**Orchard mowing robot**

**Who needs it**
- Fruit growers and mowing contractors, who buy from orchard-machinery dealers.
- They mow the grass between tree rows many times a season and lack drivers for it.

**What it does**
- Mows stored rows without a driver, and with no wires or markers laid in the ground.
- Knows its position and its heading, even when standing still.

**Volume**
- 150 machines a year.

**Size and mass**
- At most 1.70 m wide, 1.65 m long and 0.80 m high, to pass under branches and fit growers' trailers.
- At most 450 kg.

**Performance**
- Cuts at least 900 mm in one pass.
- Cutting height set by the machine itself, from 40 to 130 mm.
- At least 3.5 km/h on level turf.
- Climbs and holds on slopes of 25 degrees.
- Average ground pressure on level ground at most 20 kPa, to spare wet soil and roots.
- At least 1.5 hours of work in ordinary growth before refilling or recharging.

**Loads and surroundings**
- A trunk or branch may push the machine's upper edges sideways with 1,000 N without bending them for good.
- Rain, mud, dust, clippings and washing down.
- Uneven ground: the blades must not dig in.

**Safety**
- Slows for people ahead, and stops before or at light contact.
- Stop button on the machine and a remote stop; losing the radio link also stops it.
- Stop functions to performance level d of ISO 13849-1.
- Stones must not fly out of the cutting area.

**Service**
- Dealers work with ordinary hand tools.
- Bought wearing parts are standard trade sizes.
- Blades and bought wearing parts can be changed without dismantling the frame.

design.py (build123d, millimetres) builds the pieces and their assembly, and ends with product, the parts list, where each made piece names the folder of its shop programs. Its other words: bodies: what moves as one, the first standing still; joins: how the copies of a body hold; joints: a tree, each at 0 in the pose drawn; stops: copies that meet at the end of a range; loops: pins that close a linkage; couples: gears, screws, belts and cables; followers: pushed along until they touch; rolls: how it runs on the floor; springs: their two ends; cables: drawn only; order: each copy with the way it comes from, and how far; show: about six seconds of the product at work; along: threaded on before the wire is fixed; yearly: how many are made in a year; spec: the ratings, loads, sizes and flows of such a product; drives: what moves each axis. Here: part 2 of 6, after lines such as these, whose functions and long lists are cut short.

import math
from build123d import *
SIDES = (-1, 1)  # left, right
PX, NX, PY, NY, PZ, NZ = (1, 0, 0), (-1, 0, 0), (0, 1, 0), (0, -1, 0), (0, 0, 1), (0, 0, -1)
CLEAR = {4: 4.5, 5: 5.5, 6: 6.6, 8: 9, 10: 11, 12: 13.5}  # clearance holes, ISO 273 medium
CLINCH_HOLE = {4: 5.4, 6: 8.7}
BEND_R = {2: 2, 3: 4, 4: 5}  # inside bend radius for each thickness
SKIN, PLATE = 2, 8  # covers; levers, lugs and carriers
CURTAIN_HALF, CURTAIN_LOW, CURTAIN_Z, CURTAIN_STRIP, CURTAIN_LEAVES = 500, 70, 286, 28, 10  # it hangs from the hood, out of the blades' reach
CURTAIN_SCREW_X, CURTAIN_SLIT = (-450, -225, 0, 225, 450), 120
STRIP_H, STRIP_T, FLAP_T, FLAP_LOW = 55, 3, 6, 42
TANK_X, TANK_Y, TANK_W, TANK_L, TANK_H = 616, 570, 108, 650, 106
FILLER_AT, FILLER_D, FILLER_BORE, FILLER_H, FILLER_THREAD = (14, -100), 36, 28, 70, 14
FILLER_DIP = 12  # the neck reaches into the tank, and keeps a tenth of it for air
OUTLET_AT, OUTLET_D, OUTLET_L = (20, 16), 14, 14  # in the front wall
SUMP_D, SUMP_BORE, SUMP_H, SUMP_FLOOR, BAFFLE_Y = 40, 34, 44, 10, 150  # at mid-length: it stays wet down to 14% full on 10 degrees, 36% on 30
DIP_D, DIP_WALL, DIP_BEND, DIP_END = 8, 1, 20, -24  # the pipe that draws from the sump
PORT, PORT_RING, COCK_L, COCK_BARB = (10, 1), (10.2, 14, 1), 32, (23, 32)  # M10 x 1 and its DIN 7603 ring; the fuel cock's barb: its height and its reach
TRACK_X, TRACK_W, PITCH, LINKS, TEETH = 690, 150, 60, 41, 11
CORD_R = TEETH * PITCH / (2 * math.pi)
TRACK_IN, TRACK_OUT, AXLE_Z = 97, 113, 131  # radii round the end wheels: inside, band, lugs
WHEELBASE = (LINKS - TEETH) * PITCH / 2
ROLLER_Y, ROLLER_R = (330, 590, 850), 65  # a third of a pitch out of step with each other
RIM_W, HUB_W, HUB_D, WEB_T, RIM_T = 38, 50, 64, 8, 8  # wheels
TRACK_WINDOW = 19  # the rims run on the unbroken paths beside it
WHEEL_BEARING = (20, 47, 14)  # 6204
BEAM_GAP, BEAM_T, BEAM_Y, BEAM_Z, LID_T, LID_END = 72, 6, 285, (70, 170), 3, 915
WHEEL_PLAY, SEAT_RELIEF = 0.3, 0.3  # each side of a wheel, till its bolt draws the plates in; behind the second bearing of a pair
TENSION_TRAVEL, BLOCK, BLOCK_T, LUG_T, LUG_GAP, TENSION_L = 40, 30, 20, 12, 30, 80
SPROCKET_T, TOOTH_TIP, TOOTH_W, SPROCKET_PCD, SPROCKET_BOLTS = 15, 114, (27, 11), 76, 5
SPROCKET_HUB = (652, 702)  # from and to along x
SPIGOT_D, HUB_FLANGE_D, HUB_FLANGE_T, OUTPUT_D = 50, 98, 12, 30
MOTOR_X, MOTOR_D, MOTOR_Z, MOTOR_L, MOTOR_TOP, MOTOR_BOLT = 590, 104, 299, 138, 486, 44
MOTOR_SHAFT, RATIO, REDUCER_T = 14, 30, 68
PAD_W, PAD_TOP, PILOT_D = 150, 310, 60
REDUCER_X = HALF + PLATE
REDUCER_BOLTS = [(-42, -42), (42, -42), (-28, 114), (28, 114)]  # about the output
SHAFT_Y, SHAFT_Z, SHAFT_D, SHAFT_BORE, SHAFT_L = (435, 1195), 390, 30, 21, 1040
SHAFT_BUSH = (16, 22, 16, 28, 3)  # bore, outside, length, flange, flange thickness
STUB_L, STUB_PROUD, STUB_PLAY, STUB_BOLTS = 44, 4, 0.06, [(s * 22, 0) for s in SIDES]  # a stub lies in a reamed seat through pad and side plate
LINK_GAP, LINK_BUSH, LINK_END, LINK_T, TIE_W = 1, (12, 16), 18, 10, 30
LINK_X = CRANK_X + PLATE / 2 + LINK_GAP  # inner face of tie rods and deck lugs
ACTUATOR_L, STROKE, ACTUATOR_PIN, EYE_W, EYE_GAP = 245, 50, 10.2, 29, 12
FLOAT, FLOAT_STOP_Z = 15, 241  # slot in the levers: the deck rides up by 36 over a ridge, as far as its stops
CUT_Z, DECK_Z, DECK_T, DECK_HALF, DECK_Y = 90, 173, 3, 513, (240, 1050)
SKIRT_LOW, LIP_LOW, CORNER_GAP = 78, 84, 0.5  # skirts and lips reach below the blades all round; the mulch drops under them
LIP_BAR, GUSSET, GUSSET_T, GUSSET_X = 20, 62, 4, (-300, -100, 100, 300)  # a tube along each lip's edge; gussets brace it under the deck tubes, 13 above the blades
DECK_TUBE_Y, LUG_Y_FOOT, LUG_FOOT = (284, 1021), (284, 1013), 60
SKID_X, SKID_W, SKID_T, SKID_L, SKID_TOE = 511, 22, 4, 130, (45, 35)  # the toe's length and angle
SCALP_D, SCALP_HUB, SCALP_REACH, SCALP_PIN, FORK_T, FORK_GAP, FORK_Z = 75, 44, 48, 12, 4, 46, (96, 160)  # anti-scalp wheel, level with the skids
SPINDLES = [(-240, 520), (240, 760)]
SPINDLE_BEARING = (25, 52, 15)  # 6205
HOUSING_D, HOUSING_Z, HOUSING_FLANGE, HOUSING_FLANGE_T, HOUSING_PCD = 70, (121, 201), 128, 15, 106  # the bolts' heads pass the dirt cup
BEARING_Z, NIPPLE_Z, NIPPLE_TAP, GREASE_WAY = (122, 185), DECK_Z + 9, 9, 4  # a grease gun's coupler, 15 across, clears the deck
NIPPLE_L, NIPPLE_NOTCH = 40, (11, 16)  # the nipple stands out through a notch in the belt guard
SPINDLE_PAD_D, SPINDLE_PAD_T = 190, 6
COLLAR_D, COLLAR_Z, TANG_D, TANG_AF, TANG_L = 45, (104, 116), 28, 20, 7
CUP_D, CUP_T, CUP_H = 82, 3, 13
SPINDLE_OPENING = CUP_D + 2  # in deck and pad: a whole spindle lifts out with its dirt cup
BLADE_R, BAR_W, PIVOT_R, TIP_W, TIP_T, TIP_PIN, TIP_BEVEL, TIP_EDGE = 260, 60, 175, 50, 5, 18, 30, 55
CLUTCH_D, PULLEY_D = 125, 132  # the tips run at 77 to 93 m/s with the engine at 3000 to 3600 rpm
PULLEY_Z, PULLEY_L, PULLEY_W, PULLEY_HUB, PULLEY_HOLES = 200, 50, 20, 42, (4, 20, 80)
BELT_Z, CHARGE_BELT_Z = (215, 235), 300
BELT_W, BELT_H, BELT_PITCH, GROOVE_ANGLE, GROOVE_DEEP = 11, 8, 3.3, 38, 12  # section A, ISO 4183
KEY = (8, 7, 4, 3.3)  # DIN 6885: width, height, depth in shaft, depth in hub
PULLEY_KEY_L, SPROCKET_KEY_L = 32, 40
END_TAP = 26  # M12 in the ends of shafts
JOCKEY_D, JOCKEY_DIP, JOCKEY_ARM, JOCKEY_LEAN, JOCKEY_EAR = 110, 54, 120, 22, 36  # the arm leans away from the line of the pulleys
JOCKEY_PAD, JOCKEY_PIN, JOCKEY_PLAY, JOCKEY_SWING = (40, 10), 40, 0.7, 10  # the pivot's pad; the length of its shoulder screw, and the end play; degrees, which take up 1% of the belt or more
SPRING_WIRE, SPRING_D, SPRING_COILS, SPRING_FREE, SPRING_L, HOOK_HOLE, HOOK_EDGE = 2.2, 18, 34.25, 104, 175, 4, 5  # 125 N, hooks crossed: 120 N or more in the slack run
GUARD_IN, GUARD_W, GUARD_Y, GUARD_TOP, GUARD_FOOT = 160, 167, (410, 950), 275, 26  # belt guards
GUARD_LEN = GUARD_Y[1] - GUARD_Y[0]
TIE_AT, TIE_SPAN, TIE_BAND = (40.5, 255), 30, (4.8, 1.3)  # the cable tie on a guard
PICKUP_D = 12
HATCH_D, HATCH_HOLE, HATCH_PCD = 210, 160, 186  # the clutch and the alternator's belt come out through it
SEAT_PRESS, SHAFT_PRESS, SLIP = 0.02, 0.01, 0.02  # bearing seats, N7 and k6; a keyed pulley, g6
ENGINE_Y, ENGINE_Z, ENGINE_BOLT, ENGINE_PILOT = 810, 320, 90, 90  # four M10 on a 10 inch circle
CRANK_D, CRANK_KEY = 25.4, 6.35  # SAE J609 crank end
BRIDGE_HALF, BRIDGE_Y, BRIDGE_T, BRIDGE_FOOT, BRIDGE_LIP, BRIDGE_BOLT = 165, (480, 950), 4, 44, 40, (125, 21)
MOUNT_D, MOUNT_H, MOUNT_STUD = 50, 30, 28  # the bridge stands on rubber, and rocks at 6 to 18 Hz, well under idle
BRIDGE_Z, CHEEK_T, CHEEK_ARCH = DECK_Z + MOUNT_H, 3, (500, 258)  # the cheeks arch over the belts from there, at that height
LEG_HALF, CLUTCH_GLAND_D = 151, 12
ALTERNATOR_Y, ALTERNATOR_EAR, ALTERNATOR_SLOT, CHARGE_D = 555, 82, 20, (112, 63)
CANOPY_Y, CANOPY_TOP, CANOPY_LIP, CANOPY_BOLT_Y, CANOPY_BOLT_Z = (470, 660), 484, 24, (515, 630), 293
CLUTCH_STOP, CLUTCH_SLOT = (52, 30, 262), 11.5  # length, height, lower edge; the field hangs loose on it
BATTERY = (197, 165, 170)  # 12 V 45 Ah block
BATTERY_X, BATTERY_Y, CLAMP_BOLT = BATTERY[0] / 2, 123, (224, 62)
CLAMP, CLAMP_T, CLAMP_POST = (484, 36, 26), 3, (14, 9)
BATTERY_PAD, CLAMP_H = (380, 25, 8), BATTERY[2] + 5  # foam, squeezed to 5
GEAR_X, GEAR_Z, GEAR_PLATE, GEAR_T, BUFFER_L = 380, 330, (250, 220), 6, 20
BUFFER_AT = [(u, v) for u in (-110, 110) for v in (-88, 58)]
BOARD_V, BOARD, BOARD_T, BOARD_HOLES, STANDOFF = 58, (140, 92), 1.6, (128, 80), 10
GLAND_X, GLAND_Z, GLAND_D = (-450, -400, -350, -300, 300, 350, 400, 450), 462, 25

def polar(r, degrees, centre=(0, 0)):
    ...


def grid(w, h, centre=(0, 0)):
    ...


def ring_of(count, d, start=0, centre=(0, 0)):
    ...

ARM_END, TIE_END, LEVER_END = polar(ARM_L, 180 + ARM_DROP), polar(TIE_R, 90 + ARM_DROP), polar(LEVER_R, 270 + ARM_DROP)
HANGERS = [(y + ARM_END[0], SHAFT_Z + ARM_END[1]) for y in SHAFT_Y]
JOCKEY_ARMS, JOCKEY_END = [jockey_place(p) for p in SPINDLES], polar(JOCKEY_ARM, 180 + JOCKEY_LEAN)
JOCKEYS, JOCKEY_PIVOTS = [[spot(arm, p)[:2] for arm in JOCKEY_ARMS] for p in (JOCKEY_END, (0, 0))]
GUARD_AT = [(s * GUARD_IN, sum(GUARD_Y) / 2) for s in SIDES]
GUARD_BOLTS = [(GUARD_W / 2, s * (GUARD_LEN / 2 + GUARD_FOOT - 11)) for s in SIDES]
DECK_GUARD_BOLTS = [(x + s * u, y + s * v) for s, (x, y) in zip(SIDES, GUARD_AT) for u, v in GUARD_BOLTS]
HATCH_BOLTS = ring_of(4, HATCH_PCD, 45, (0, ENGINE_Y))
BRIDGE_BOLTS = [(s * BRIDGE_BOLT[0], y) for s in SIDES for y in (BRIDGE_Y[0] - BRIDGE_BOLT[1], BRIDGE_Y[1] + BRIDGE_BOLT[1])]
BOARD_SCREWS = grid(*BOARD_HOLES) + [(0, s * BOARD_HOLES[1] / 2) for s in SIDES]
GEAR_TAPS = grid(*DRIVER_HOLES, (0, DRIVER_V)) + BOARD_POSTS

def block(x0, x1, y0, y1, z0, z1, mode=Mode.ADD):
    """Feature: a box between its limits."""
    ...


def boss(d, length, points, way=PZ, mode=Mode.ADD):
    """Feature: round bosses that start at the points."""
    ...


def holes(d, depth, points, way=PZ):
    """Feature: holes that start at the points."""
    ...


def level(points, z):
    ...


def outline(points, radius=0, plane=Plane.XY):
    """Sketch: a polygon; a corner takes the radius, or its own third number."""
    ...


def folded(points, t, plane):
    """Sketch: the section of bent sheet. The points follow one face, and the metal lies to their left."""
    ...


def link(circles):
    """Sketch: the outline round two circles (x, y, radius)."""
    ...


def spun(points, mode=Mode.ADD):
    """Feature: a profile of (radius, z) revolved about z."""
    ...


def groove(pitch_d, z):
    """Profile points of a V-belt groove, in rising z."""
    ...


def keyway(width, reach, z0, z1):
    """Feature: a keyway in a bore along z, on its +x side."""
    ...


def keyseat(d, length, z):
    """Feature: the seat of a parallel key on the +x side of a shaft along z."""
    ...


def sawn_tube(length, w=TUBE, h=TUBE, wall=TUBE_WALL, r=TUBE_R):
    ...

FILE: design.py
FILLER_PROFILE = [(FILLER_BORE / 2 + 2, -FILLER_DIP), (FILLER_BORE / 2 + 2, 0), (FILLER_D / 2, 0), (FILLER_D / 2, FILLER_H - 1.5), (FILLER_D / 2 - 1.5, FILLER_H)]
OUTLET_PROFILE = [(OUTLET_D / 2, -4), (OUTLET_D / 2, 0), (9, 0), (9, OUTLET_L)]
OUTLET_BORE, OUTLET_TAP, OUTLET_DRILL = DIP_D + 0.2, 10, 12
SUMP_PROFILE = [(SUMP_D / 2 - 2, -SUMP_H), (SUMP_D / 2, 2 - SUMP_H), (SUMP_D / 2, 0), (SUMP_D / 2 - 1, 0), (SUMP_D / 2 - 1, SKIN)]
DIP_START = TANK_L / 2 + 1


def bored(profile, bore):
    """A turned piece with a plain bore."""
    with BuildPart() as piece:
        spun([(bore / 2, profile[0][1]), *profile, (bore / 2, profile[-1][1])])
    return piece.part


def make_filler_neck():
    """M36 x 1.5 at its top."""
    return bored(FILLER_PROFILE, FILLER_BORE)


def make_tank_outlet():
    """Takes the dip pipe from behind, and the fuel cock in its thread."""
    with BuildPart() as outlet:
        add(bored(OUTLET_PROFILE, OUTLET_BORE))
        holes(PORT[0] - PORT[1], OUTLET_DRILL, [(0, 0, OUTLET_L)], NZ)
        holes(PORT[0], OUTLET_TAP, [(0, 0, OUTLET_L)], NZ)
    return outlet.part


def make_tank_sump():
    """Water settles in it, and is let out by its plug."""
    with BuildPart() as sump:
        add(bored(SUMP_PROFILE, PORT[0]))
        holes(SUMP_BORE, SUMP_H, [(0, 0, SUMP_FLOOR - SUMP_H)])
    return sump.part


def make_dip_pipe():
    """From the outlet along the floor, and down into the sump."""
    with BuildPart() as pipe:
        with BuildLine(Plane.YZ) as path:
            FilletPolyline((DIP_START, OUTLET_AT[1]), (0, OUTLET_AT[1]), (0, DIP_END), radius=DIP_BEND)
        with BuildSketch(Plane.XY.offset(DIP_END)) as section:
            Circle(DIP_D / 2)
            Circle(DIP_D / 2 - DIP_WALL, mode=Mode.SUBTRACT)
        sweep(section.sketch, path.wire())
    return pipe.part


def make_tank_baffle():
    """Fuel and air pass slowly at its corners; the dip pipe lies in its slot."""
    w, low, high = TANK_W / 2 - SKIN - 0.3, SKIN + 0.3, TANK_H - SKIN
    with BuildPart() as baffle:
        with BuildSketch() as plate:
            add(outline([(-w, low), (w, low), (w, high), (-w, high)]))
            chamfer(plate.vertices(), 12)
            with Locations((OUTLET_AT[0], 0)):
                SlotCenterToCenter(2 * OUTLET_AT[1], OUTLET_BORE, rotation=90, mode=Mode.SUBTRACT)
        extrude(amount=SKIN)
    return baffle.part


def make_battery_clamp():
    """An angle over the batteries' rear top edge."""
    with BuildPart() as clamp:
        extrude(folded([(0, -CLAMP[2]), (0, 0), (CLAMP[1], 0)], CLAMP_T, Plane.YZ), CLAMP[0] / 2, both=True)
        holes(CLEAR[8], CLAMP_T, [(s * CLAMP_BOLT[0], CLAMP_BOLT[1] - BATTERY_Y + BATTERY[1] / 2, 0) for s in SIDES])
    return clamp.part


def make_clamp_post():
    """Sawn from tube; it sets the squeeze of the clamp's pad."""
    return bored([(CLAMP_POST[0] / 2, 0), (CLAMP_POST[0] / 2, CLAMP_H)], CLAMP_POST[1])


def make_driver_plate():
    """Carries a motor driver and spreads its heat."""
    with BuildPart() as plate:
        with BuildSketch():
            RectangleRounded(*GEAR_PLATE, 8)
        extrude(amount=GEAR_T)
        holes(CLEAR[6], GEAR_T, level(BUFFER_AT, 0))
        holes(4, GEAR_T, level(GEAR_TAPS, 0))  # M4
    return plate.part


def make_vehicle_board():
    with BuildPart() as board:
        with BuildSketch():
            Rectangle(*BOARD)
        extrude(amount=BOARD_T)
        holes(4.3, BOARD_T, level(BOARD_SCREWS, 0))
    return board.part


# ---------------------------------------------------------------- running gear


def make_sprocket():
    flank = math.degrees(math.asin(TOOTH_W[0] / 2 / TRACK_IN))
    with BuildPart() as sprocket:
        with BuildSketch():
            Circle(TRACK_IN)
            tooth = outline([(TRACK_IN - 10, 0), polar(TRACK_IN, -flank), (TOOTH_TIP, -TOOTH_W[1] / 2, 4), (TOOTH_TIP, TOOTH_W[1] / 2, 4), polar(TRACK_IN, flank)])
            with PolarLocations(0, TEETH):
                add(tooth)
            for k in range(SPROCKET_BOLTS):  # mud windows
                SlotArc(CenterArc((0, 0), TRACK_IN - 29, 360 * k / SPROCKET_BOLTS + 18, 36), 24, mode=Mode.SUBTRACT)
        extrude(amount=SPROCKET_T)
        holes(SPIGOT_D + 0.4, SPROCKET_T, [(0, 0, 0)])
        holes(CLEAR[8], SPROCKET_T, level(ring_of(SPROCKET_BOLTS, SPROCKET_PCD), 0))
    return sprocket.part


HUB_L, HUB_SEAT = SPROCKET_HUB[1] - SPROCKET_HUB[0], TRACK_X - SPROCKET_T / 2 - SPROCKET_HUB[0]
SPROCKET_HUB_PROFILE = [(SPIGOT_D / 2 - 1, 0), (SPIGOT_D / 2, 1), (SPIGOT_D / 2, HUB_SEAT - HUB_FLANGE_T), (HUB_FLANGE_D / 2, HUB_SEAT - HUB_FLANGE_T), (HUB_FLANGE_D / 2, HUB_SEAT),
                        (SPIGOT_D / 2, HUB_SEAT), (SPIGOT_D / 2, HUB_L - 1), (SPIGOT_D / 2 - 1, HUB_L)]


def hub_bore(d, length, lead=0.5):
    """Profile points of a bore with lead-ins, in falling z."""
    return [(d / 2 + lead, length), (d / 2, length - lead), (d / 2, lead), (d / 2 + lead, 0)]


def make_sprocket_hub():
    with BuildPart() as hub:
        spun(SPROCKET_HUB_PROFILE + hub_bore(OUTPUT_D, HUB_L))
        keyway(KEY[0], OUTPUT_D / 2 + KEY[3], 0, HUB_L)
        holes(8, HUB_FLANGE_T, level(ring_of(SPROCKET_BOLTS, SPROCKET_PCD), HUB_SEAT), NZ)  # M8
    return hub.part


WHEEL_SHOULDER = 40  # bore between the bearings
WHEEL_SEAT_R = (WHEEL_BEARING[1] - SEAT_PRESS) / 2
WHEEL_SEATS = [[(WHEEL_SEAT_R + 0.5, HUB_W / 2), (WHEEL_SEAT_R, HUB_W / 2 - 0.5), (WHEEL_SEAT_R, floor), (WHEEL_SHOULDER / 2, floor)]
               for floor in (HUB_W / 2 - WHEEL_BEARING[2], HUB_W / 2 - WHEEL_BEARING[2] - SEAT_RELIEF)]  # the second bearing stops on the spacer


def wheel_web(r):
    """Profile points of the cast face between hub and rim, outward."""
    return [(HUB_D / 2 + 2, RIM_W / 2), (HUB_D / 2 + 3.5, WEB_T / 2, 4), (r - RIM_T - 1.5, WEB_T / 2, 4), (r - RIM_T, RIM_W / 2)]


def track_wheel(r):
    """A cast disc wheel that runs between the track's guide horns."""
    face = [(HUB_D / 2, HUB_W / 2), (HUB_D / 2, RIM_W / 2)] + wheel_web(r) + [(r - 1.5, RIM_W / 2), (r, RIM_W / 2 - 1.5)]
    with BuildPart() as wheel:
        spun(WHEEL_SEATS[1][::-1] + face + [(p[0], -p[1], *p[2:]) for p in face[::-1] + WHEEL_SEATS[0]])
    return wheel.part


def make_idler_wheel():
    return track_wheel(TRACK_IN)


def make_track_roller():
    return track_wheel(ROLLER_R)


AXLE_R, AXLE_L, AXLE_BORE = (WHEEL_BEARING[0] - SLIP) / 2, BEAM_GAP - 1, 12.5
AXLE_PROFILE = [(AXLE_R - 0.6, 0), (AXLE_R, 0.6), (AXLE_R, AXLE_L - 0.6), (AXLE_R - 0.6, AXLE_L)]


def make_wheel_axle():
    """Slides through the inner rings; its bolt clamps them, the spacer and the shields between the beam plates."""
    return bored(AXLE_PROFILE, AXLE_BORE)


CAP_L, CAP_BORE = (BEAM_GAP - HUB_W) / 2 - WHEEL_PLAY, 20.2
WHEEL_SPACER_PROFILE = [(13, s * (HUB_W / 2 - WHEEL_BEARING[2])) for s in SIDES]
CAP_PROFILE = [(14, 0), (14, 1.5), (27, 1.5), (27, 8), (22, CAP_L)]


def make_grass_shield():
    """Spaces a wheel bearing's inner ring from the beam, and keeps grass off its seal."""
    return bored(CAP_PROFILE, CAP_BORE)


def make_wheel_spacer():
    return bored(WHEEL_SPACER_PROFILE, CAP_BORE)


def make_tension_block():
    with BuildPart() as piece:
        block(-BLOCK / 2, BLOCK / 2, -BLOCK / 2, BLOCK / 2, 0, BLOCK_T)
        holes(CLEAR[12], BLOCK_T, [(0, 0, 0)])
    return piece.part


# ---------------------------------------------------------------- deck lift


SHAFT_SEAT = SHAFT_BUSH[2] - SHAFT_BUSH[4] + 3


def make_lift_shaft():
    with BuildPart() as shaft:
        boss(SHAFT_D, SHAFT_L, [(0, 0, 0)])
        holes(SHAFT_BORE, SHAFT_L, [(0, 0, 0)])
        holes(SHAFT_BUSH[1], SHAFT_SEAT, [(0, 0, 0)])
        holes(SHAFT_BUSH[1], SHAFT_SEAT, [(0, 0, SHAFT_L)], NZ)
    return shaft.part


STUB_R = (SHAFT_BUSH[0] - STUB_PLAY) / 2
STUB_PROFILE = [(STUB_R - 0.5, 0), (STUB_R, 0.5), (STUB_R, STUB_L - 1), (STUB_R - 1, STUB_L)]


def make_pivot_stub():
    """Pushed in from outside, through pad and side plate; a lift shaft turns on it."""
    with BuildPart() as stub:
        spun([(0, 0), *STUB_PROFILE, (0, STUB_L)])
    return stub.part


def make_stub_flange():
    """Welded round the stub on its outer face; its two bolts keep the stub in its seat, square and still."""
    with BuildPart() as flange:
        with BuildSketch():
            for bolt in STUB_BOLTS:
                add(link([(0, 0, SHAFT_BUSH[0]), (*bolt, 12)]))
        extrude(amount=PLATE)
        holes(SHAFT_BUSH[0], PLATE, [(0, 0, 0)])
        holes(CLEAR[8], PLATE, level(STUB_BOLTS, 0))
    return flange.part


def bell_crank(lever):
    """The long arm carries the deck, the short one the tie rod, the lever the actuator, which only pushes: the deck's weight keeps its pin at the end of the slot."""
    hub, slot = (0, 0, SHAFT_D / 2 + 13), (LEVER_END[0] + FLOAT / 2, LEVER_END[1])
    with BuildPart() as crank:
        with BuildSketch():
            add(link([hub, (*ARM_END, LINK_END)]))
            add(link([hub, (*TIE_END, LINK_END)]))
            if lever:
                for shift in (0, FLOAT):
                    add(link([hub, (LEVER_END[0] + shift, LEVER_END[1], 13)]))
                with Locations(slot):
                    SlotCenterToCenter(FLOAT, 26)
                    SlotCenterToCenter(FLOAT, ACTUATOR_PIN, mode=Mode.SUBTRACT)
        extrude(amount=PLATE)
        holes(SHAFT_D + 0.3, PLATE, [(0, 0, 0)])
        holes(LINK_BUSH[1], PLATE, level([ARM_END, TIE_END], 0))
    return crank.part


def make_rear_bell_crank():
    return bell_crank(True)


def make_front_bell_crank():
    return bell_crank(False)


def make_tie_rod():
    length = SHAFT_Y[1] - SHAFT_Y[0]
    with BuildPart() as rod:
        extrude(link([(0, 0, TIE_W / 2), (length, 0, TIE_W / 2)]), LINK_T)
        holes(10, LINK_T, [(0, 0, 0), (length, 0, 0)])  # M10
    return rod.part


def deck_lug(end):
    """Its origin is the pin; the foot closes the end of a deck tube."""
    high, lean = HANGERS[end][1] - DECK_Z, LUG_Y_FOOT[end] - HANGERS[end][0]
    with BuildPart() as lug:
        with BuildSketch():
            Circle(LINK_END)
            add(outline([(-LINK_END, 0), (lean - LUG_FOOT / 2, -high), (lean + LUG_FOOT / 2, -high), (LINK_END, 0)]))
        extrude(amount=LINK_T)
        holes(10, LINK_T, [(0, 0, 0)])  # M10
    return lug.part


def make_rear_deck_lug():
    return deck_lug(0)


def make_front_deck_lug():
    return deck_lug(1)


# ---------------------------------------------------------------- deck and cutter


def make_deck_pan():
    """Skirts and lips meet edge to edge, and are welded up the corners."""
    corner = DECK_T + BEND_R[DECK_T]
    middle, reach, under = sum(DECK_Y) / 2, (DECK_Y[1] - DECK_Y[0]) / 2, DECK_Z - DECK_T
    with BuildPart() as pan:
        skirts = [(DECK_HALF, SKIRT_LOW), (DECK_HALF, DECK_Z), (-DECK_HALF, DECK_Z), (-DECK_HALF, SKIRT_LOW)]
        extrude(folded(skirts, DECK_T, Plane.XZ.offset(-middle)), reach - corner - 1, both=True)
        lips = [(DECK_Y[1], LIP_LOW), (DECK_Y[1], DECK_Z), (DECK_Y[0], DECK_Z), (DECK_Y[0], LIP_LOW)]
        extrude(folded(lips, DECK_T, Plane.YZ), DECK_HALF - corner - 1, both=True)
        inset, shoulder = DECK_T + CORNER_GAP, DECK_Z - corner - 1
        for s, y in zip(SIDES, DECK_Y):
            block(s * (DECK_HALF - DECK_T), s * DECK_HALF, DECK_Y[0] + inset, DECK_Y[1] - inset, SKIRT_LOW, shoulder)
            block(inset - DECK_HALF, DECK_HALF - inset, y, y - s * DECK_T, LIP_LOW, shoulder)
        holes(SPINDLE_OPENING, DECK_T, level(SPINDLES, under))
        holes(CLEAR[10], DECK_T, level([p for c in SPINDLES for p in ring_of(4, HOUSING_PCD, 45, c)] + BRIDGE_BOLTS, under))
        holes(CLINCH_HOLE[6], DECK_T, level(DECK_GUARD_BOLTS + HATCH_BOLTS, under))
        holes(HATCH_HOLE, DECK_T, [(0, ENGINE_Y, under)])
        holes(CLEAR[12], DECK_T, level(JOCKEY_PIVOTS, under))
    return pan.part


LIP_BAR_X = (FORK_GAP / 2 + FORK_T, SKID_X - SKID_W / 2)  # from the scalp fork to a skid


def make_front_lip_bar():
    return sawn_tube(LIP_BAR_X[1] - LIP_BAR_X[0], LIP_BAR, LIP_BAR)


def make_rear_lip_bar():
    return sawn_tube(2 * LIP_BAR_X[1], LIP_BAR, LIP_BAR)


def make_lip_gusset():
    """Its origin is the inside corner of lip and deck."""
    bend, toe = BEND_R[DECK_T] + 2, 8
    with BuildPart() as gusset:
        extrude(outline([(0, -bend), (0, -GUSSET), (toe, -GUSSET), (GUSSET, -toe), (GUSSET, 0), (bend, 0)]), GUSSET_T)
    return gusset.part


def make_deck_skid():
    """Welded under a corner of the skirt; its toe points along +y."""
    with BuildPart() as skid:
        extrude(folded([polar(*SKID_TOE), (0, 0), (-SKID_L, 0)], SKID_T, Plane.YZ), SKID_W / 2, both=True)
    return skid.part


SCALP_AT = (DECK_Y[1] + SCALP_REACH, SKIRT_LOW - SKID_T + SCALP_D / 2)


def make_scalp_fork():
    """Welded on the front lip. The wheel's shoulder screw passes one cheek, and seats on the other."""
    half, nose = FORK_GAP / 2 + FORK_T, SCALP_AT[0] + 16
    with BuildPart() as fork:
        extrude(folded([(-half, nose), (-half, DECK_Y[1]), (half, DECK_Y[1]), (half, nose)], FORK_T, Plane.XY.offset(FORK_Z[0])), FORK_Z[1] - FORK_Z[0])
        extrude(outline([(nose, SCALP_AT[1] + 10), (nose, FORK_Z[1]), (DECK_Y[1] + 22, FORK_Z[1])], plane=Plane.YZ), half, both=True, mode=Mode.SUBTRACT)
        holes(SCALP_PIN + 0.3, half, [(0, *SCALP_AT)], PX)
        holes(CLEAR[10], half, [(0, *SCALP_AT)], NX)
    return fork.part


JOCKEY_HUB_Z, JOCKEY_HUB_L = DECK_Z + JOCKEY_PAD[1] + SHAFT_BUSH[4], JOCKEY_PIN - 2 * SHAFT_BUSH[4] - JOCKEY_PLAY
SPRING_Z, SPRING_START = JOCKEY_HUB_Z + PLATE / 2, (JOCKEY_END[0], JOCKEY_END[1] - JOCKEY_EAR)


def hook_seat(t):
    """How far inside the spring's end the middle of a hole lies, in a plate of that thickness, when the hook bears on its edges."""
    coil = (SPRING_D - SPRING_WIRE) / 2
    return round(coil - math.sqrt((coil - SPRING_WIRE / 2) ** 2 - (t / 2) ** 2) - HOOK_HOLE / 2, 1)


ARM_HOOK = (SPRING_START[0], SPRING_START[1] - hook_seat(PLATE))


def make_jockey_pad():
    """Welded on the deck, tapped M12."""
    return bored([(JOCKEY_PAD[0] / 2, 0), (JOCKEY_PAD[0] / 2, JOCKEY_PAD[1])], 12)


def make_jockey_hub():
    """Sawn from the lift shafts' tube, and reamed for two of their bushes."""
    return bored([(SHAFT_D / 2, 0), (SHAFT_D / 2, JOCKEY_HUB_L)], SHAFT_BUSH[1])


def make_jockey_arm():
    """The spring hooks into its ear, in line with the roller."""
    with BuildPart() as arm:
        with BuildSketch():
            add(link([(0, 0, SHAFT_D / 2 + 7), (*JOCKEY_END, 17)]))
            add(link([(*JOCKEY_END, 15), (*ARM_HOOK, HOOK_EDGE)]))
        extrude(amount=PLATE)
        holes(SHAFT_D + 0.3, PLATE, [(0, 0, 0)])
        holes(CLEAR[10], PLATE, [(*JOCKEY_END, 0)])
        holes(HOOK_HOLE, PLATE, [(*ARM_HOOK, 0)])
    return arm.part


def make_spring_lug():
    """Stands on the deck, in line with the spring, whose end is its origin; its nose reaches into the hook."""
    low, hole = DECK_Z - SPRING_Z, -hook_seat(BRIDGE_T)
    nose = hole - HOOK_EDGE - 1
    with BuildPart() as lug:
        extrude(outline([(2, low, 0), (34, low, 0), (12, HOOK_EDGE + 1), (nose, HOOK_EDGE + 1), (nose, -HOOK_EDGE - 1), (2, -HOOK_EDGE - 1, 1)], 4), BRIDGE_T)
        holes(HOOK_HOLE, BRIDGE_T, [(hole, 0, 0)])
    return lug.part


def make_jockey_spring():
    """Extension spring with a hook at each end."""
    return bored([(SPRING_D / 2, 0), (SPRING_D / 2, SPRING_L)], SPRING_D - 2 * SPRING_WIRE)


def make_spindle_pad():
    """Welded under the deck; it lifts the spindle's rocking mode clear of its running speed."""
    with BuildPart() as pad:
        boss(SPINDLE_PAD_D, SPINDLE_PAD_T, [(0, 0, 0)])
        holes(SPINDLE_OPENING, SPINDLE_PAD_T, [(0, 0, 0)])
        holes(CLEAR[10], SPINDLE_PAD_T, level(ring_of(4, HOUSING_PCD, 45), 0))
    return pad.part


def make_inspection_plate():
    with BuildPart() as plate:
        boss(HATCH_D, DECK_T, [(0, 0, 0)])
        holes(CLEAR[6] + 0.4, DECK_T, level(ring_of(4, HATCH_PCD, 45), 0))
    return plate.part


def make_deck_tube():
    return sawn_tube(2 * LINK_X)


def curtain_panel(low, t):
    with BuildPart() as panel:
        high = CURTAIN_Z + CURTAIN_STRIP / 2
        extrude(outline([(-CURTAIN_HALF, low), (CURTAIN_HALF, low), (CURTAIN_HALF, high), (-CURTAIN_HALF, high)], 3), t)
        holes(CLEAR[6], t, [(x, CURTAIN_Z, 0) for x in CURTAIN_SCREW_X])
    return panel.part


def make_deck_curtain():
    """Slit into leaves, so that grass passes in and stones stay in."""
    with BuildPart() as curtain:
        add(curtain_panel(CURTAIN_LOW, FLAP_T))
        with BuildSketch():
            with Locations((0, CURTAIN_LOW)), GridLocations(2 * CURTAIN_HALF / CURTAIN_LEAVES, 0, CURTAIN_LEAVES - 1, 1):
                SlotOverall(2 * CURTAIN_SLIT, FLAP_T, rotation=90)
        extrude(amount=FLAP_T, mode=Mode.SUBTRACT)
    return curtain.part


def make_curtain_strip():
    return curtain_panel(CURTAIN_Z - CURTAIN_STRIP / 2, STRIP_T)


def make_engine_bridge():
    """Stands over the clutch and the belts; the belt guards close its sides."""
    (rear, front), foot, corner, under = BRIDGE_Y, BRIDGE_Z + BRIDGE_T, BRIDGE_T + BEND_R[BRIDGE_T], ENGINE_Z - BRIDGE_T
    with BuildPart() as bridge:
        legs = [(front + BRIDGE_FOOT, foot), (front, foot), (front, ENGINE_Z), (rear, ENGINE_Z), (rear, foot), (rear - BRIDGE_FOOT, foot)]
        extrude(folded(legs, BRIDGE_T, Plane.YZ), LEG_HALF, both=True)
        lips = [(BRIDGE_HALF, ENGINE_Z - BRIDGE_LIP), (BRIDGE_HALF, ENGINE_Z), (-BRIDGE_HALF, ENGINE_Z), (-BRIDGE_HALF, ENGINE_Z - BRIDGE_LIP)]
        extrude(folded(lips, BRIDGE_T, Plane.XZ.offset(-(rear + front) / 2)), (front - rear) / 2 - corner - 1, both=True)
        holes(CLEAR[10], BRIDGE_T, level(BRIDGE_BOLTS, BRIDGE_Z))
        holes(CLINCH_HOLE[6], BRIDGE_T, [(x, y, CANOPY_BOLT_Z) for x in (-BRIDGE_HALF, BRIDGE_HALF - BRIDGE_T) for y in CANOPY_BOLT_Y], PX)
        holes(CLUTCH_GLAND_D + 0.4, BRIDGE_T, [(-BRIDGE_HALF, ENGINE_Y, CANOPY_BOLT_Z)], PX)  # the clutch's lead
        with BuildSketch(Plane.XY.offset(under)):
            with Locations((0, ENGINE_Y)):
                Circle(ENGINE_PILOT / 2 + 0.25)
                with GridLocations(2 * ENGINE_BOLT, 2 * ENGINE_BOLT, 2, 2):
                    Circle(CLEAR[10] / 2)
            with Locations((0, ALTERNATOR_Y)):  # the alternator slides to tension its belt
                SlotCenterToCenter(ALTERNATOR_SLOT, CHARGE_D[1] + 13, rotation=90)
                with GridLocations(2 * ALTERNATOR_EAR, 0, 2, 1):
                    SlotCenterToCenter(ALTERNATOR_SLOT, CLEAR[8], rotation=90)
        extrude(amount=BRIDGE_T, mode=Mode.SUBTRACT)
    return bridge.part

def make_bridge_cheek():
    """Braces the bridge from leg to leg, and closes a belt guard's inner side behind it. Drawn with y of the robot along x and z along y."""
    (rear, front), (start, arch), under = BRIDGE_Y, CHEEK_ARCH, ENGINE_Z - BRIDGE_T
    edge = [(GUARD_Y[0], BRIDGE_Z - 22), (rear - BRIDGE_FOOT - 4, BRIDGE_Z - 22), (rear - BRIDGE_FOOT, BRIDGE_Z + 1), (start, BRIDGE_Z + 1), (start + 40, arch, 25), (front, arch), (front, under), (rear, under), (GUARD_Y[0], GUARD_TOP)]
    with BuildPart() as cheek:
        extrude(outline(edge, 3), CHEEK_T)
        holes(CLUTCH_GLAND_D + 16, CHEEK_T, [(ENGINE_Y, CANOPY_BOLT_Z, 0)])  # for the gland's nut
    return cheek.part


def make_clutch_stop():
    """Takes the brake torque of the clutch's field."""
    with BuildPart() as stop:
        extrude(outline([(0, 0, 0), (CLUTCH_STOP[0], 0), (CLUTCH_STOP[0], CLUTCH_STOP[1]), (0, CLUTCH_STOP[1], 0)], 5), PLATE)
    return stop.part


def make_alternator_hood():
    half, corner, low = BRIDGE_HALF + SKIN, SKIN + BEND_R[SKIN], CANOPY_BOLT_Z - 12
    (rear, front), start = CANOPY_Y, CANOPY_Y[0] + corner + 1
    with BuildPart() as hood:
        extrude(folded([(half, low), (half, CANOPY_TOP), (-half, CANOPY_TOP), (-half, low)], SKIN, Plane.XZ.offset(-front)), front - start)
        extrude(folded([(front, CANOPY_TOP), (rear, CANOPY_TOP), (rear, CANOPY_TOP - CANOPY_LIP)], SKIN, Plane.YZ), half - corner - 1, both=True)
        with BuildSketch(Plane.YZ):
            with Locations(*[(y, CANOPY_BOLT_Z) for y in CANOPY_BOLT_Y]):
                Circle((CLEAR[6] + 0.4) / 2)
            with Locations(((start + front) / 2, ENGINE_Z + 55)), GridLocations(20, 0, 7, 1):
                SlotOverall(70, 8, rotation=90)  # cooling slots
        extrude(amount=half, both=True, mode=Mode.SUBTRACT)
    return hood.part


PICKUP_AT = (SPINDLES[1][0] - GUARD_IN, SPINDLES[1][1] + PULLEY_HOLES[2] / 2 - GUARD_AT[1][1])  # over the holes of either pulley


def make_belt_guard():
    """Open toward the engine bridge, at x = 0."""
    high, end, toe, corner = GUARD_TOP - DECK_Z, GUARD_LEN / 2, GUARD_LEN / 2 + GUARD_FOOT, SKIN + BEND_R[SKIN]
    with BuildPart() as guard:
        extrude(folded([(toe, SKIN), (end, SKIN), (end, high), (-end, high), (-end, SKIN), (-toe, SKIN)], SKIN, Plane.YZ), GUARD_W - corner - 1)
        extrude(folded([(GUARD_W, 1), (GUARD_W, high), (0, high)], SKIN, Plane.XZ), end - corner - 1, both=True)
        holes(CLEAR[6] + 0.4, SKIN, level(GUARD_BOLTS, 0))
        holes(PICKUP_D + 0.4, SKIN, [(*PICKUP_AT, high)], NZ)
        with BuildSketch(Plane.YZ.offset(GUARD_W)):
            with Locations(*[(s * (spindle[1] - middle[1]), 0) for s, spindle, middle in zip(SIDES, SPINDLES, GUARD_AT)]):
                SlotOverall(2 * NIPPLE_NOTCH[1], NIPPLE_NOTCH[0], rotation=90)  # for the grease nipple of either spindle
        extrude(amount=-SKIN, mode=Mode.SUBTRACT)
        with BuildSketch(Plane.XY.offset(high)):
            with Locations(*grid(TIE_SPAN + TIE_BAND[1], 2 * TIE_AT[1], (TIE_AT[0], 0))):
                SlotOverall(8, 2.5, rotation=90)  # for the cable tie, at the end that lies behind
        extrude(amount=-SKIN, mode=Mode.SUBTRACT)
    return guard.part


HOUSING_SHOULDER = 45  # bore between the bearings
HOUSING_SEAT_R, HOUSING_SLIDE_R = (SPINDLE_BEARING[1] - SEAT_PRESS) / 2, (SPINDLE_BEARING[1] + SLIP) / 2  # the upper bearing locates, the lower one slides
HOUSING_FLOOR = BEARING_Z[0] + SPINDLE_BEARING[2] + SEAT_RELIEF
HOUSING_PROFILE = [(HOUSING_D / 2 - 1, HOUSING_Z[0]), (HOUSING_D / 2, HOUSING_Z[0] + 1), (HOUSING_D / 2, DECK_Z), (HOUSING_FLANGE / 2, DECK_Z), (HOUSING_FLANGE / 2, DECK_Z + HOUSING_FLANGE_T),
                   (HOUSING_D / 2, DECK_Z + HOUSING_FLANGE_T), (HOUSING_D / 2, HOUSING_Z[1] - 1), (HOUSING_D / 2 - 1, HOUSING_Z[1])]
HOUSING_BORE = [(HOUSING_SEAT_R + 0.5, HOUSING_Z[1]), (HOUSING_SEAT_R, HOUSING_Z[1] - 0.5), (HOUSING_SEAT_R, BEARING_Z[1]), (HOUSING_SHOULDER / 2, BEARING_Z[1]),
                (HOUSING_SHOULDER / 2, HOUSING_FLOOR), (HOUSING_SLIDE_R, HOUSING_FLOOR), (HOUSING_SLIDE_R, HOUSING_Z[0] + 0.5), (HOUSING_SLIDE_R + 0.5, HOUSING_Z[0])]


def make_spindle_housing():
    """The spindle's pieces are drawn at their height above the ground."""
    with BuildPart() as housing:
        spun(HOUSING_PROFILE + HOUSING_BORE)
        holes(10, HOUSING_FLANGE_T, level(ring_of(4, HOUSING_PCD, 45), DECK_Z))  # M10
        holes(GREASE_WAY, HOUSING_FLANGE / 2, [(0, 0, NIPPLE_Z)], PX)
        holes(5, NIPPLE_TAP + 2, [(HOUSING_FLANGE / 2, 0, NIPPLE_Z)], NX)
        holes(6, NIPPLE_TAP, [(HOUSING_FLANGE / 2, 0, NIPPLE_Z)], NX)  # M6: the grease nipple lies above the deck
    return housing.part


SPINDLE_ENDS = (COLLAR_Z[0] - TANG_L, PULLEY_Z + PULLEY_L - 1)
JOURNAL_R, PULLEY_SEAT_R = (SPINDLE_BEARING[0] + SHAFT_PRESS) / 2, (SPINDLE_BEARING[0] - SLIP) / 2
SPINDLE_PROFILE = [(TANG_D / 2 - 0.5, SPINDLE_ENDS[0]), (TANG_D / 2, SPINDLE_ENDS[0] + 0.5), (TANG_D / 2, COLLAR_Z[0]), (COLLAR_D / 2, COLLAR_Z[0]), (COLLAR_D / 2, COLLAR_Z[1]),
                   (JOURNAL_R, COLLAR_Z[1]), (JOURNAL_R, PULLEY_Z - 0.5), (PULLEY_SEAT_R, PULLEY_Z), (PULLEY_SEAT_R, SPINDLE_ENDS[1] - 1), (PULLEY_SEAT_R - 1, SPINDLE_ENDS[1])]
END_DRILL, PULLEY_KEY_Z = END_TAP + 5, PULLEY_Z + PULLEY_L / 2


def make_spindle_shaft():
    """Two flats drive the blade bar. Tapped M12 at both ends."""
    with BuildPart() as shaft:
        spun([(0, SPINDLE_ENDS[0]), *SPINDLE_PROFILE, (0, SPINDLE_ENDS[1])])
        for z, way in zip(SPINDLE_ENDS, (PZ, NZ)):
            holes(10.2, END_DRILL, [(0, 0, z)], way)
            holes(12, END_TAP, [(0, 0, z)], way)
        for s in SIDES:
            block(-TANG_D, TANG_D, s * TANG_AF / 2, s * TANG_D, SPINDLE_ENDS[0], COLLAR_Z[0], Mode.SUBTRACT)
        keyseat(SPINDLE_BEARING[0], PULLEY_KEY_L, PULLEY_KEY_Z)
    return shaft.part


SLEEVE_BORE = SPINDLE_BEARING[0] + 0.2
SPACER_PROFILE = [(16, BEARING_Z[0] + SPINDLE_BEARING[2]), (16, BEARING_Z[1])]
CUP_PROFILE = [(CUP_D / 2, COLLAR_Z[1]), (CUP_D / 2, COLLAR_Z[1] + CUP_H), (CUP_D / 2 - CUP_T, COLLAR_Z[1] + CUP_H), (CUP_D / 2 - CUP_T, COLLAR_Z[1] + CUP_T)]
SHIM_PROFILE = [(16, COLLAR_Z[1] + CUP_T), (16, BEARING_Z[0])]


def make_bearing_spacer():
    return bored(SPACER_PROFILE, SLEEVE_BORE)


def make_dirt_cup():
    """Turns with the shaft and overlaps the housing's lower end."""
    return bored(CUP_PROFILE, SLEEVE_BORE)


def make_cup_spacer():
    return bored(SHIM_PROFILE, SLEEVE_BORE)


def pulley_profile(pitch_d, z, length):
    """Outside of a single-groove pulley, in rising z; the hub's ends touch inner rings only."""
    rim, low, high = pitch_d / 2 + BELT_PITCH, z - PULLEY_W / 2, z + PULLEY_W / 2
    foot = [(16, 0), (PULLEY_HUB / 2, low)] if low else []
    return foot + [(rim, low)] + groove(pitch_d, z) + [(rim, high), (PULLEY_HUB / 2, high), (PULLEY_HUB / 2, max(length - 5, high + 1)), (16 if low else PULLEY_HUB / 2 - 1, length)]


BLADE_PULLEY_PROFILE = pulley_profile(PULLEY_D, BELT_Z[0] - PULLEY_Z, PULLEY_L)
CRANK_PULLEY_L = 24
CRANK_PULLEY_PROFILE = pulley_profile(CHARGE_D[0], PULLEY_W / 2, CRANK_PULLEY_L)


def make_spindle_pulley():
    """Turned over, it meets the upper belt. The stall pickup counts its holes."""
    with BuildPart() as pulley:
        spun(BLADE_PULLEY_PROFILE + hub_bore(SPINDLE_BEARING[0], PULLEY_L))
        keyway(KEY[0], SPINDLE_BEARING[0] / 2 + KEY[3], 0, PULLEY_L)
        holes(PULLEY_HOLES[1], PULLEY_L, level(ring_of(PULLEY_HOLES[0], PULLEY_HOLES[2], 45), 0))
    return pulley.part


def make_crank_pulley():
    with BuildPart() as pulley:
        spun(CRANK_PULLEY_PROFILE + hub_bore(CRANK_D, CRANK_PULLEY_L))
        keyway(CRANK_KEY, (CRANK_D + CRANK_KEY) / 2, 0, CRANK_PULLEY_L)
    return pulley.part


def make_blade_bar():
    with BuildPart() as bar:
        with BuildSketch():
            for s in SIDES:
                add(link([(0, 0, BAR_W / 2 + 4), (s * PIVOT_R, 0, TIP_W / 2)]))
        extrude(amount=PLATE)
        with BuildSketch():
            Circle(TANG_D / 2 + 0.15)
            Rectangle(2 * TANG_D, TANG_AF + 0.3, mode=Mode.INTERSECT)
        extrude(amount=PLATE, mode=Mode.SUBTRACT)
        holes(12.3, PLATE, [(s * PIVOT_R, 0, 0) for s in SIDES])
    return bar.part


TIP_END = math.floor(math.sqrt(BLADE_R**2 - (TIP_W / 2) ** 2)) - PIVOT_R


def make_blade_tip(ground=True):
    """Swings back from stones. Its edges are ground from opposite faces, so that the leading one is low either way up."""
    rise = math.tan(math.radians(TIP_BEVEL))
    with BuildPart() as tip:
        with BuildSketch():
            Circle(TIP_W / 2 - 2)
            add(outline([(0, 2 - TIP_W / 2), (TIP_END - TIP_EDGE, -TIP_W / 2), (TIP_END, -TIP_W / 2), (TIP_END, TIP_W / 2), (TIP_END - TIP_EDGE, TIP_W / 2), (0, TIP_W / 2 - 2)]))
        extrude(amount=TIP_T)
        holes(TIP_PIN + 0.4, TIP_T, [(0, 0, 0)])
        for s, face in zip(SIDES, (TIP_T, 0)) if ground else ():
            wedge = [(s * TIP_W / 2, 0), (s * TIP_W / 2, TIP_T), (s * (TIP_W / 2 - TIP_T / rise), face)]
            extrude(outline(wedge, plane=Plane.YZ), TIP_END, both=True, mode=Mode.SUBTRACT)
    return tip.part


# ---------------------------------------------------------------- standard parts

FLANGE_HEAD = {6: (10, 6.6, 14.2), 8: (13, 8.1, 18), 10: (15, 9.2, 22.3), 12: (16, 11.5, 26.6)}  # DIN 6921: across flats, height, flange
HEX_AF = {4: 7, 5: 8, 6: 10, 8: 13, 10: 16, 12: 18}
NUT_H = {4: 3.2, 5: 4.7, 6: 5.2, 8: 6.8, 10: 8.4, 12: 10.8}
COARSE = {4: 0.7, 5: 0.8, 6: 1, 8: 1.25, 10: 1.5, 12: 1.75}
BUTTON_HEAD = {5: (9.5, 2.75, 3), 6: (10.5, 3.3, 4)}  # ISO 7380: diameter, height, socket
CAP_HEAD = {4: (7, 3), 5: (8.5, 4), 6: (10, 5), 8: (13, 6)}  # ISO 4762: diameter, socket


def hexagon(af, z0, z1, mode=Mode.ADD):
    """Feature: a hexagon along z."""
    with BuildSketch(Plane.XY.offset(z0)) as sketch:
        RegularPolygon(af / 2, 6, major_radius=False)
    extrude(sketch.sketch, z1 - z0, mode=mode)


def shank(d, length):
    spun([(0, 0), (d / 2, 0), (d / 2, 0.6 - length), (d / 2 - 0.6, -length), (0, -length)])


def make_flange_bolt(d, length):
    af, high, flange = FLANGE_HEAD[d]
    with BuildPart() as bolt:
        hexagon(af, 0, high)
        spun([(0, 0), (flange / 2, 0), (flange / 2, 0.15 * d), (af / 2 - 0.5, 0.3 * d), (0, 0.3 * d)])
        shank(d, length)
    return bolt.part


def make_hex_bolt(d, length, af, high):
    with BuildPart() as bolt:
        hexagon(af, 0, high)
        shank(d, length)
    return bolt.part


def make_button_screw(d, length):
    head, high, socket = BUTTON_HEAD[d]
    with BuildPart() as screw:
        spun([(0, 0), (head / 2, 0), (head / 2, 0.15 * high), (0.43 * head, 0.55 * high), (0.25 * head, high), (0, high)])
        shank(d, length)
        hexagon(socket, 0.4 * high, high, Mode.SUBTRACT)
    return screw.part


def make_cap_screw(d, length):
    head, socket = CAP_HEAD[d]
    with BuildPart() as screw:
        boss(head, d, [(0, 0, 0)])
        shank(d, length)
        hexagon(socket, 0.45 * d, d, Mode.SUBTRACT)
    return screw.part


def make_shoulder_screw(shoulder, length, d, thread, head, high):
    """The shoulder's end lies on z = 0."""
    with BuildPart() as screw:
        boss(shoulder - 0.03, length, [(0, 0, 0)])
        boss(head, high, [(0, 0, length)])
        shank(d, thread)
        hexagon(shoulder // 2, length + 0.4 * high, length + high, Mode.SUBTRACT)
    return screw.part


def make_nut(d, high, af=None):
    with BuildPart() as nut:
        hexagon(af or HEX_AF[d], 0, high)
        holes(d, high, [(0, 0, 0)])
    return nut.part


def make_lock_nut(d):
    top, collar = max(1.35 * NUT_H[d], 5), 0.47 * HEX_AF[d]
    with BuildPart() as nut:
        hexagon(HEX_AF[d], 0, NUT_H[d])
        spun([(0, NUT_H[d]), (collar, NUT_H[d]), (0.85 * collar, top), (0, top)])
        holes(d, top, [(0, 0, 0)])
    return nut.part


def make_ring(bore, outside, high):
    """A washer, bush, ring nut or bearing ring."""
    return bored([(outside / 2, 0), (outside / 2, high)], bore)


def make_bearing_inner(size):
    return make_ring(size[0], size[0] + 8.6, size[2])


def make_bearing_outer(size):
    return make_ring(size[0] + 8.7, size[1], size[2])


def make_spindle_bearing(outer):
    bore, outside, wide = SPINDLE_BEARING
    r, ball = bore / 2 + 4.3 + 0.05 * outer, wide / 4
    race = [(r, wide), (r, 3 * ball), (r + ball, 2 * ball), (r, ball), (r, 0)]
    with BuildPart() as ring:
        spun([((outside if outer else bore) / 2, z) for z in (0, wide)] + race)
    return ring.part


def make_clinch_nut(d):
    outside, high = {4: (7.9, 2), 6: (11, 4)}[d]
    return bored([(CLINCH_HOLE[d] / 2, -0.9), (CLINCH_HOLE[d] / 2, 0), (outside / 2, 0), (outside / 2, high)], d)


def make_shaft_bush():
    bore, outside, length, flange, t = SHAFT_BUSH
    return bored([(outside / 2, t - length), (outside / 2, 0), (flange / 2, 0), (flange / 2, t)], bore)


def make_key(length, w=KEY[0], h=KEY[1]):
    with BuildPart() as key:
        with BuildSketch():
            SlotOverall(length, w)
        extrude(amount=h)
    return key.part


def make_grease_nipple():
    """The head of DIN 71412 A on a long hexagon."""
    neck = NIPPLE_L - 7.5
    with BuildPart() as nipple:
        hexagon(7, 0, neck - 2)
        shank(6, 5.5)
        spun([(0, 0), (3, 0), (3, neck), (2.4, neck + 1.4), (2.4, neck + 2.8), (3.25, neck + 4), (1.6, NIPPLE_L), (0, NIPPLE_L)])
    return nipple.part


def make_clinch_stud(d, length):
    """Its head is pressed in flush, on z = 0."""
    with BuildPart() as stud:
        spun([(0, 0), (d / 2, 0), (d / 2, length - 0.5), (d / 2 - 0.5, length), (0, length)])
    return stud.part


def make_drain_plug():
    with BuildPart() as stopper:
        boss(14, 3, [(0, 0, 0)])
        shank(PORT[0], 8)
        hexagon(5, -2, 3, Mode.SUBTRACT)
    return stopper.part


def make_engine_mount():
    with BuildPart() as mount:
        r = MOUNT_D / 2
        spun([(0, 0), (r, 0), (r, 2.5), (r - 1, 2.5), (r - 1, MOUNT_H - 2.5), (r, MOUNT_H - 2.5), (r, MOUNT_H), (0, MOUNT_H)])
        boss(10, MOUNT_H + 2 * MOUNT_STUD, [(0, 0, -MOUNT_STUD)])
    return mount.part


def make_scalp_wheel():
    tread, hub = SCALP_HUB / 2 - 2, SCALP_HUB / 2
    return bored([(12, -hub), (12, -tread), (SCALP_D / 2, -tread, 10), (SCALP_D / 2, tread, 10), (12, tread), (12, hub)], SCALP_PIN + 0.2)


def make_standoff():
    with BuildPart() as standoff:
        hexagon(7, 0, STANDOFF)
        shank(4, 8)
        holes(4, 8, [(0, 0, STANDOFF)], NZ)
    return standoff.part


def make_buffer():
    with BuildPart() as buffer:
        boss(20, BUFFER_L, [(0, 0, 0)])
        shank(6, 18)
        holes(6, 9, [(0, 0, BUFFER_L)], NZ)
    return buffer.part


def make_blanking_plug():
    with BuildPart() as stopper:
        hexagon(GLAND_D + 5, 0, 5)
        shank(GLAND_D, 9)
    return stopper.part


def make_gland(d=GLAND_D):
    af, high, bore = {12: (15, 19, 6.5), 20: (24, 24, 13), 25: (30, 30, 17)}[d]
    with BuildPart() as gland:
        hexagon(af, 0, 6)
        spun([(0, -9), (d / 2, -9), (d / 2, 8), (af / 2, 8), (af / 2, high - 5), (bore / 2 + 2, high), (0, high)])
        holes(bore, high + 9, [(0, 0, -9)])
    return gland.part


# ---------------------------------------------------------------- tracks and their drives


def track_station(s):
    """The place at length s along the track's cord, from behind the sprocket over the top: x points outward, y along the track."""
    quarter, s = math.pi * CORD_R / 2, s % (LINKS * PITCH)
    runs = [(quarter, 0, 180, True), (WHEELBASE, 0, 90, False), (2 * quarter, WHEELBASE, 90, True), (WHEELBASE, WHEELBASE, -90, False), (quarter + 1, 0, -90, True)]
    for length, x, angle, curved in runs:
        if s < length:
            return Location((x, 0, 0), (0, 0, angle - math.degrees(s / CORD_R))) if curved else Location((x + math.copysign(s, angle), 0, 0), (0, 0, angle))
        s -= length


def make_track():
    """Drawn about the sprocket's axis, z, with the idler toward +x."""
    with BuildPart() as lug:
        extrude(outline([(TRACK_OUT - 4, -18), (AXLE_Z, -10), (AXLE_Z, 10), (TRACK_OUT - 4, 18)], plane=Plane.XY.offset(13)), TRACK_W / 2 - 13)
    with BuildPart() as horn:
        extrude(outline([(TRACK_IN + 2, -13), (TRACK_IN + 2, 13), (TRACK_IN - 16, 6), (TRACK_IN - 16, -6)], plane=Plane.XY.offset(RIM_W / 2 + 2)), 12)
    with BuildPart() as window:
        block(TRACK_IN - 4, AXLE_Z, -TOOTH_W[0] / 2 - 1.5, TOOTH_W[0] / 2 + 1.5, -TRACK_WINDOW / 2, TRACK_WINDOW / 2)
    over = Rot(180, 0, 0)
    with BuildPart() as track:
        with BuildSketch():
            with Locations((WHEELBASE / 2, 0)):
                SlotCenterToCenter(WHEELBASE, 2 * TRACK_OUT)
                SlotCenterToCenter(WHEELBASE, 2 * TRACK_IN, mode=Mode.SUBTRACT)
        extrude(amount=TRACK_W / 2, both=True)
        with Locations(*[track_station(k * PITCH) for k in range(LINKS)]):
            add(window.part, mode=Mode.SUBTRACT)  # the sprocket's teeth enter between the steel cores
        with Locations(*[track_station((k + 0.5) * PITCH) * turn for k in range(LINKS) for turn in (Pos(), over)]):
            add(horn.part)
        with Locations(*[track_station((k + shift) * PITCH) * turn for k in range(LINKS) for shift, turn in ((0.25, Pos()), (0.75, over))]):
            add(lug.part)
    return track.part


# The reducer is drawn about its output, z, from its mounting face; y is up.
PINION_Z, REDUCER_TOP, OUTPUT_SEAT = MOTOR_X - REDUCER_X, MOTOR_Z - AXLE_Z, SPROCKET_HUB[0] - REDUCER_X
OUTPUT_END, OUTPUT_KEY_Z = OUTPUT_SEAT + HUB_L - 2, OUTPUT_SEAT + HUB_L / 2 - 1
MOTOR_SCREWS = grid(2 * MOTOR_BOLT, 2 * MOTOR_BOLT)


def make_reducer_case():
    with BuildPart() as case:
        extrude(link([(0, 0, 72), (0, REDUCER_TOP - 65, 46)]), REDUCER_T)
        fillet(case.edges().group_by(Axis.Z)[-1], 4)
        block(-36, 36, 90, REDUCER_TOP - 12, 0, REDUCER_T)
        block(-MOTOR_D / 2, MOTOR_D / 2, REDUCER_TOP - 12, REDUCER_TOP, 0, PINION_Z + MOTOR_D / 2)  # motor flange
        spun([(0, 60), (44, 60), (40, OUTPUT_SEAT - 5), (0, OUTPUT_SEAT - 5)])  # taper bearings and double-lip seal
        boss(PILOT_D, 4, [(0, 0, 0)], NZ)
        holes(126, 39, [(0, 0, 25)])  # oil bath
        holes(38.1, OUTPUT_SEAT, [(0, 0, 8)])
        holes(24.1, REDUCER_TOP - 50, [(0, 50, PINION_Z)], PY)
        holes(10, 22, level(REDUCER_BOLTS, 0))  # M10
        holes(6, 12, [(u, REDUCER_TOP, PINION_Z + v) for u, v in MOTOR_SCREWS], NY)  # M6
    return case.part


def make_reducer_output():
    with BuildPart() as output:
        spun([(0, 8.1), (19, 8.1), (19, 25.1), (60, 25.1), (60, 36), (34, 44), (19, 44), (19, OUTPUT_SEAT), (OUTPUT_D / 2, OUTPUT_SEAT), (OUTPUT_D / 2, OUTPUT_END - 1), (OUTPUT_D / 2 - 1, OUTPUT_END), (0, OUTPUT_END)])
        holes(12, END_TAP, [(0, 0, OUTPUT_END)], NZ)  # M12
        keyseat(OUTPUT_D, SPROCKET_KEY_L, OUTPUT_KEY_Z)
    return output.part


def make_reducer_input():
    """The pinion, drawn down from the motor flange."""
    with BuildPart() as pinion:
        spun([(0, 34 - REDUCER_TOP), (7.5, 34 - REDUCER_TOP), (10, 50 - REDUCER_TOP), (10, 64 - REDUCER_TOP), (12, 64 - REDUCER_TOP), (12, -0.5), (0, -0.5)])
        holes(MOTOR_SHAFT, 32, [(0, 0, 0)], NZ)
        keyway(5, MOTOR_SHAFT / 2 + 2.3, -32, 0)
    return pinion.part


MOTOR_H, BRAKE_TOP = MOTOR_TOP - MOTOR_Z, MOTOR_L + 30


def make_motor_stator():
    """Drawn up from its flange; the leads leave at -x."""
    r = MOTOR_D / 2
    with BuildPart() as stator:
        with BuildSketch():
            RectangleRounded(MOTOR_D, MOTOR_D, 8)
        extrude(amount=10)
        spun([(0, 10), (r - 1, 10), (r - 1, 22), (r - 2, 22), (r - 2, MOTOR_L - 12), (r - 1, MOTOR_L - 12), (r - 1, MOTOR_L), (0, MOTOR_L)])
        holes(61, MOTOR_L - 44, [(0, 0, 22)])  # air gap
        holes(17.1, MOTOR_L, [(0, 0, 0)])
        holes(CLEAR[6], 10, level(MOTOR_SCREWS, 0))
    return stator.part


def make_motor_rotor():
    with BuildPart() as rotor:
        spun([(0, -30), (MOTOR_SHAFT / 2, -30), (MOTOR_SHAFT / 2, -0.5), (8.5, -0.5), (8.5, 22.1), (30, 22.1), (30, MOTOR_L - 22.1), (8.5, MOTOR_L - 22.1), (8.5, MOTOR_L + 0.1),
              (34, MOTOR_L + 0.1), (34, MOTOR_L + 6), (7, MOTOR_L + 6), (7, BRAKE_TOP + 1), (3, BRAKE_TOP + 1), (3, BRAKE_TOP + 8), (0, BRAKE_TOP + 8)])  # magnets, brake disc, encoder stub
        block(0, MOTOR_SHAFT / 2 + 2, -2.5, 2.5, -27, -4)  # key
    return rotor.part


def make_motor_brake():
    """Its hand release lies under the lid, for towing."""
    with BuildPart() as brake:
        spun([(36, MOTOR_L), (44, MOTOR_L), (44, BRAKE_TOP), (7.5, BRAKE_TOP), (7.5, MOTOR_L + 6.2), (36, MOTOR_L + 6.2)])
        block(28, 38, -20, 20, BRAKE_TOP, BRAKE_TOP + 8)
    return brake.part
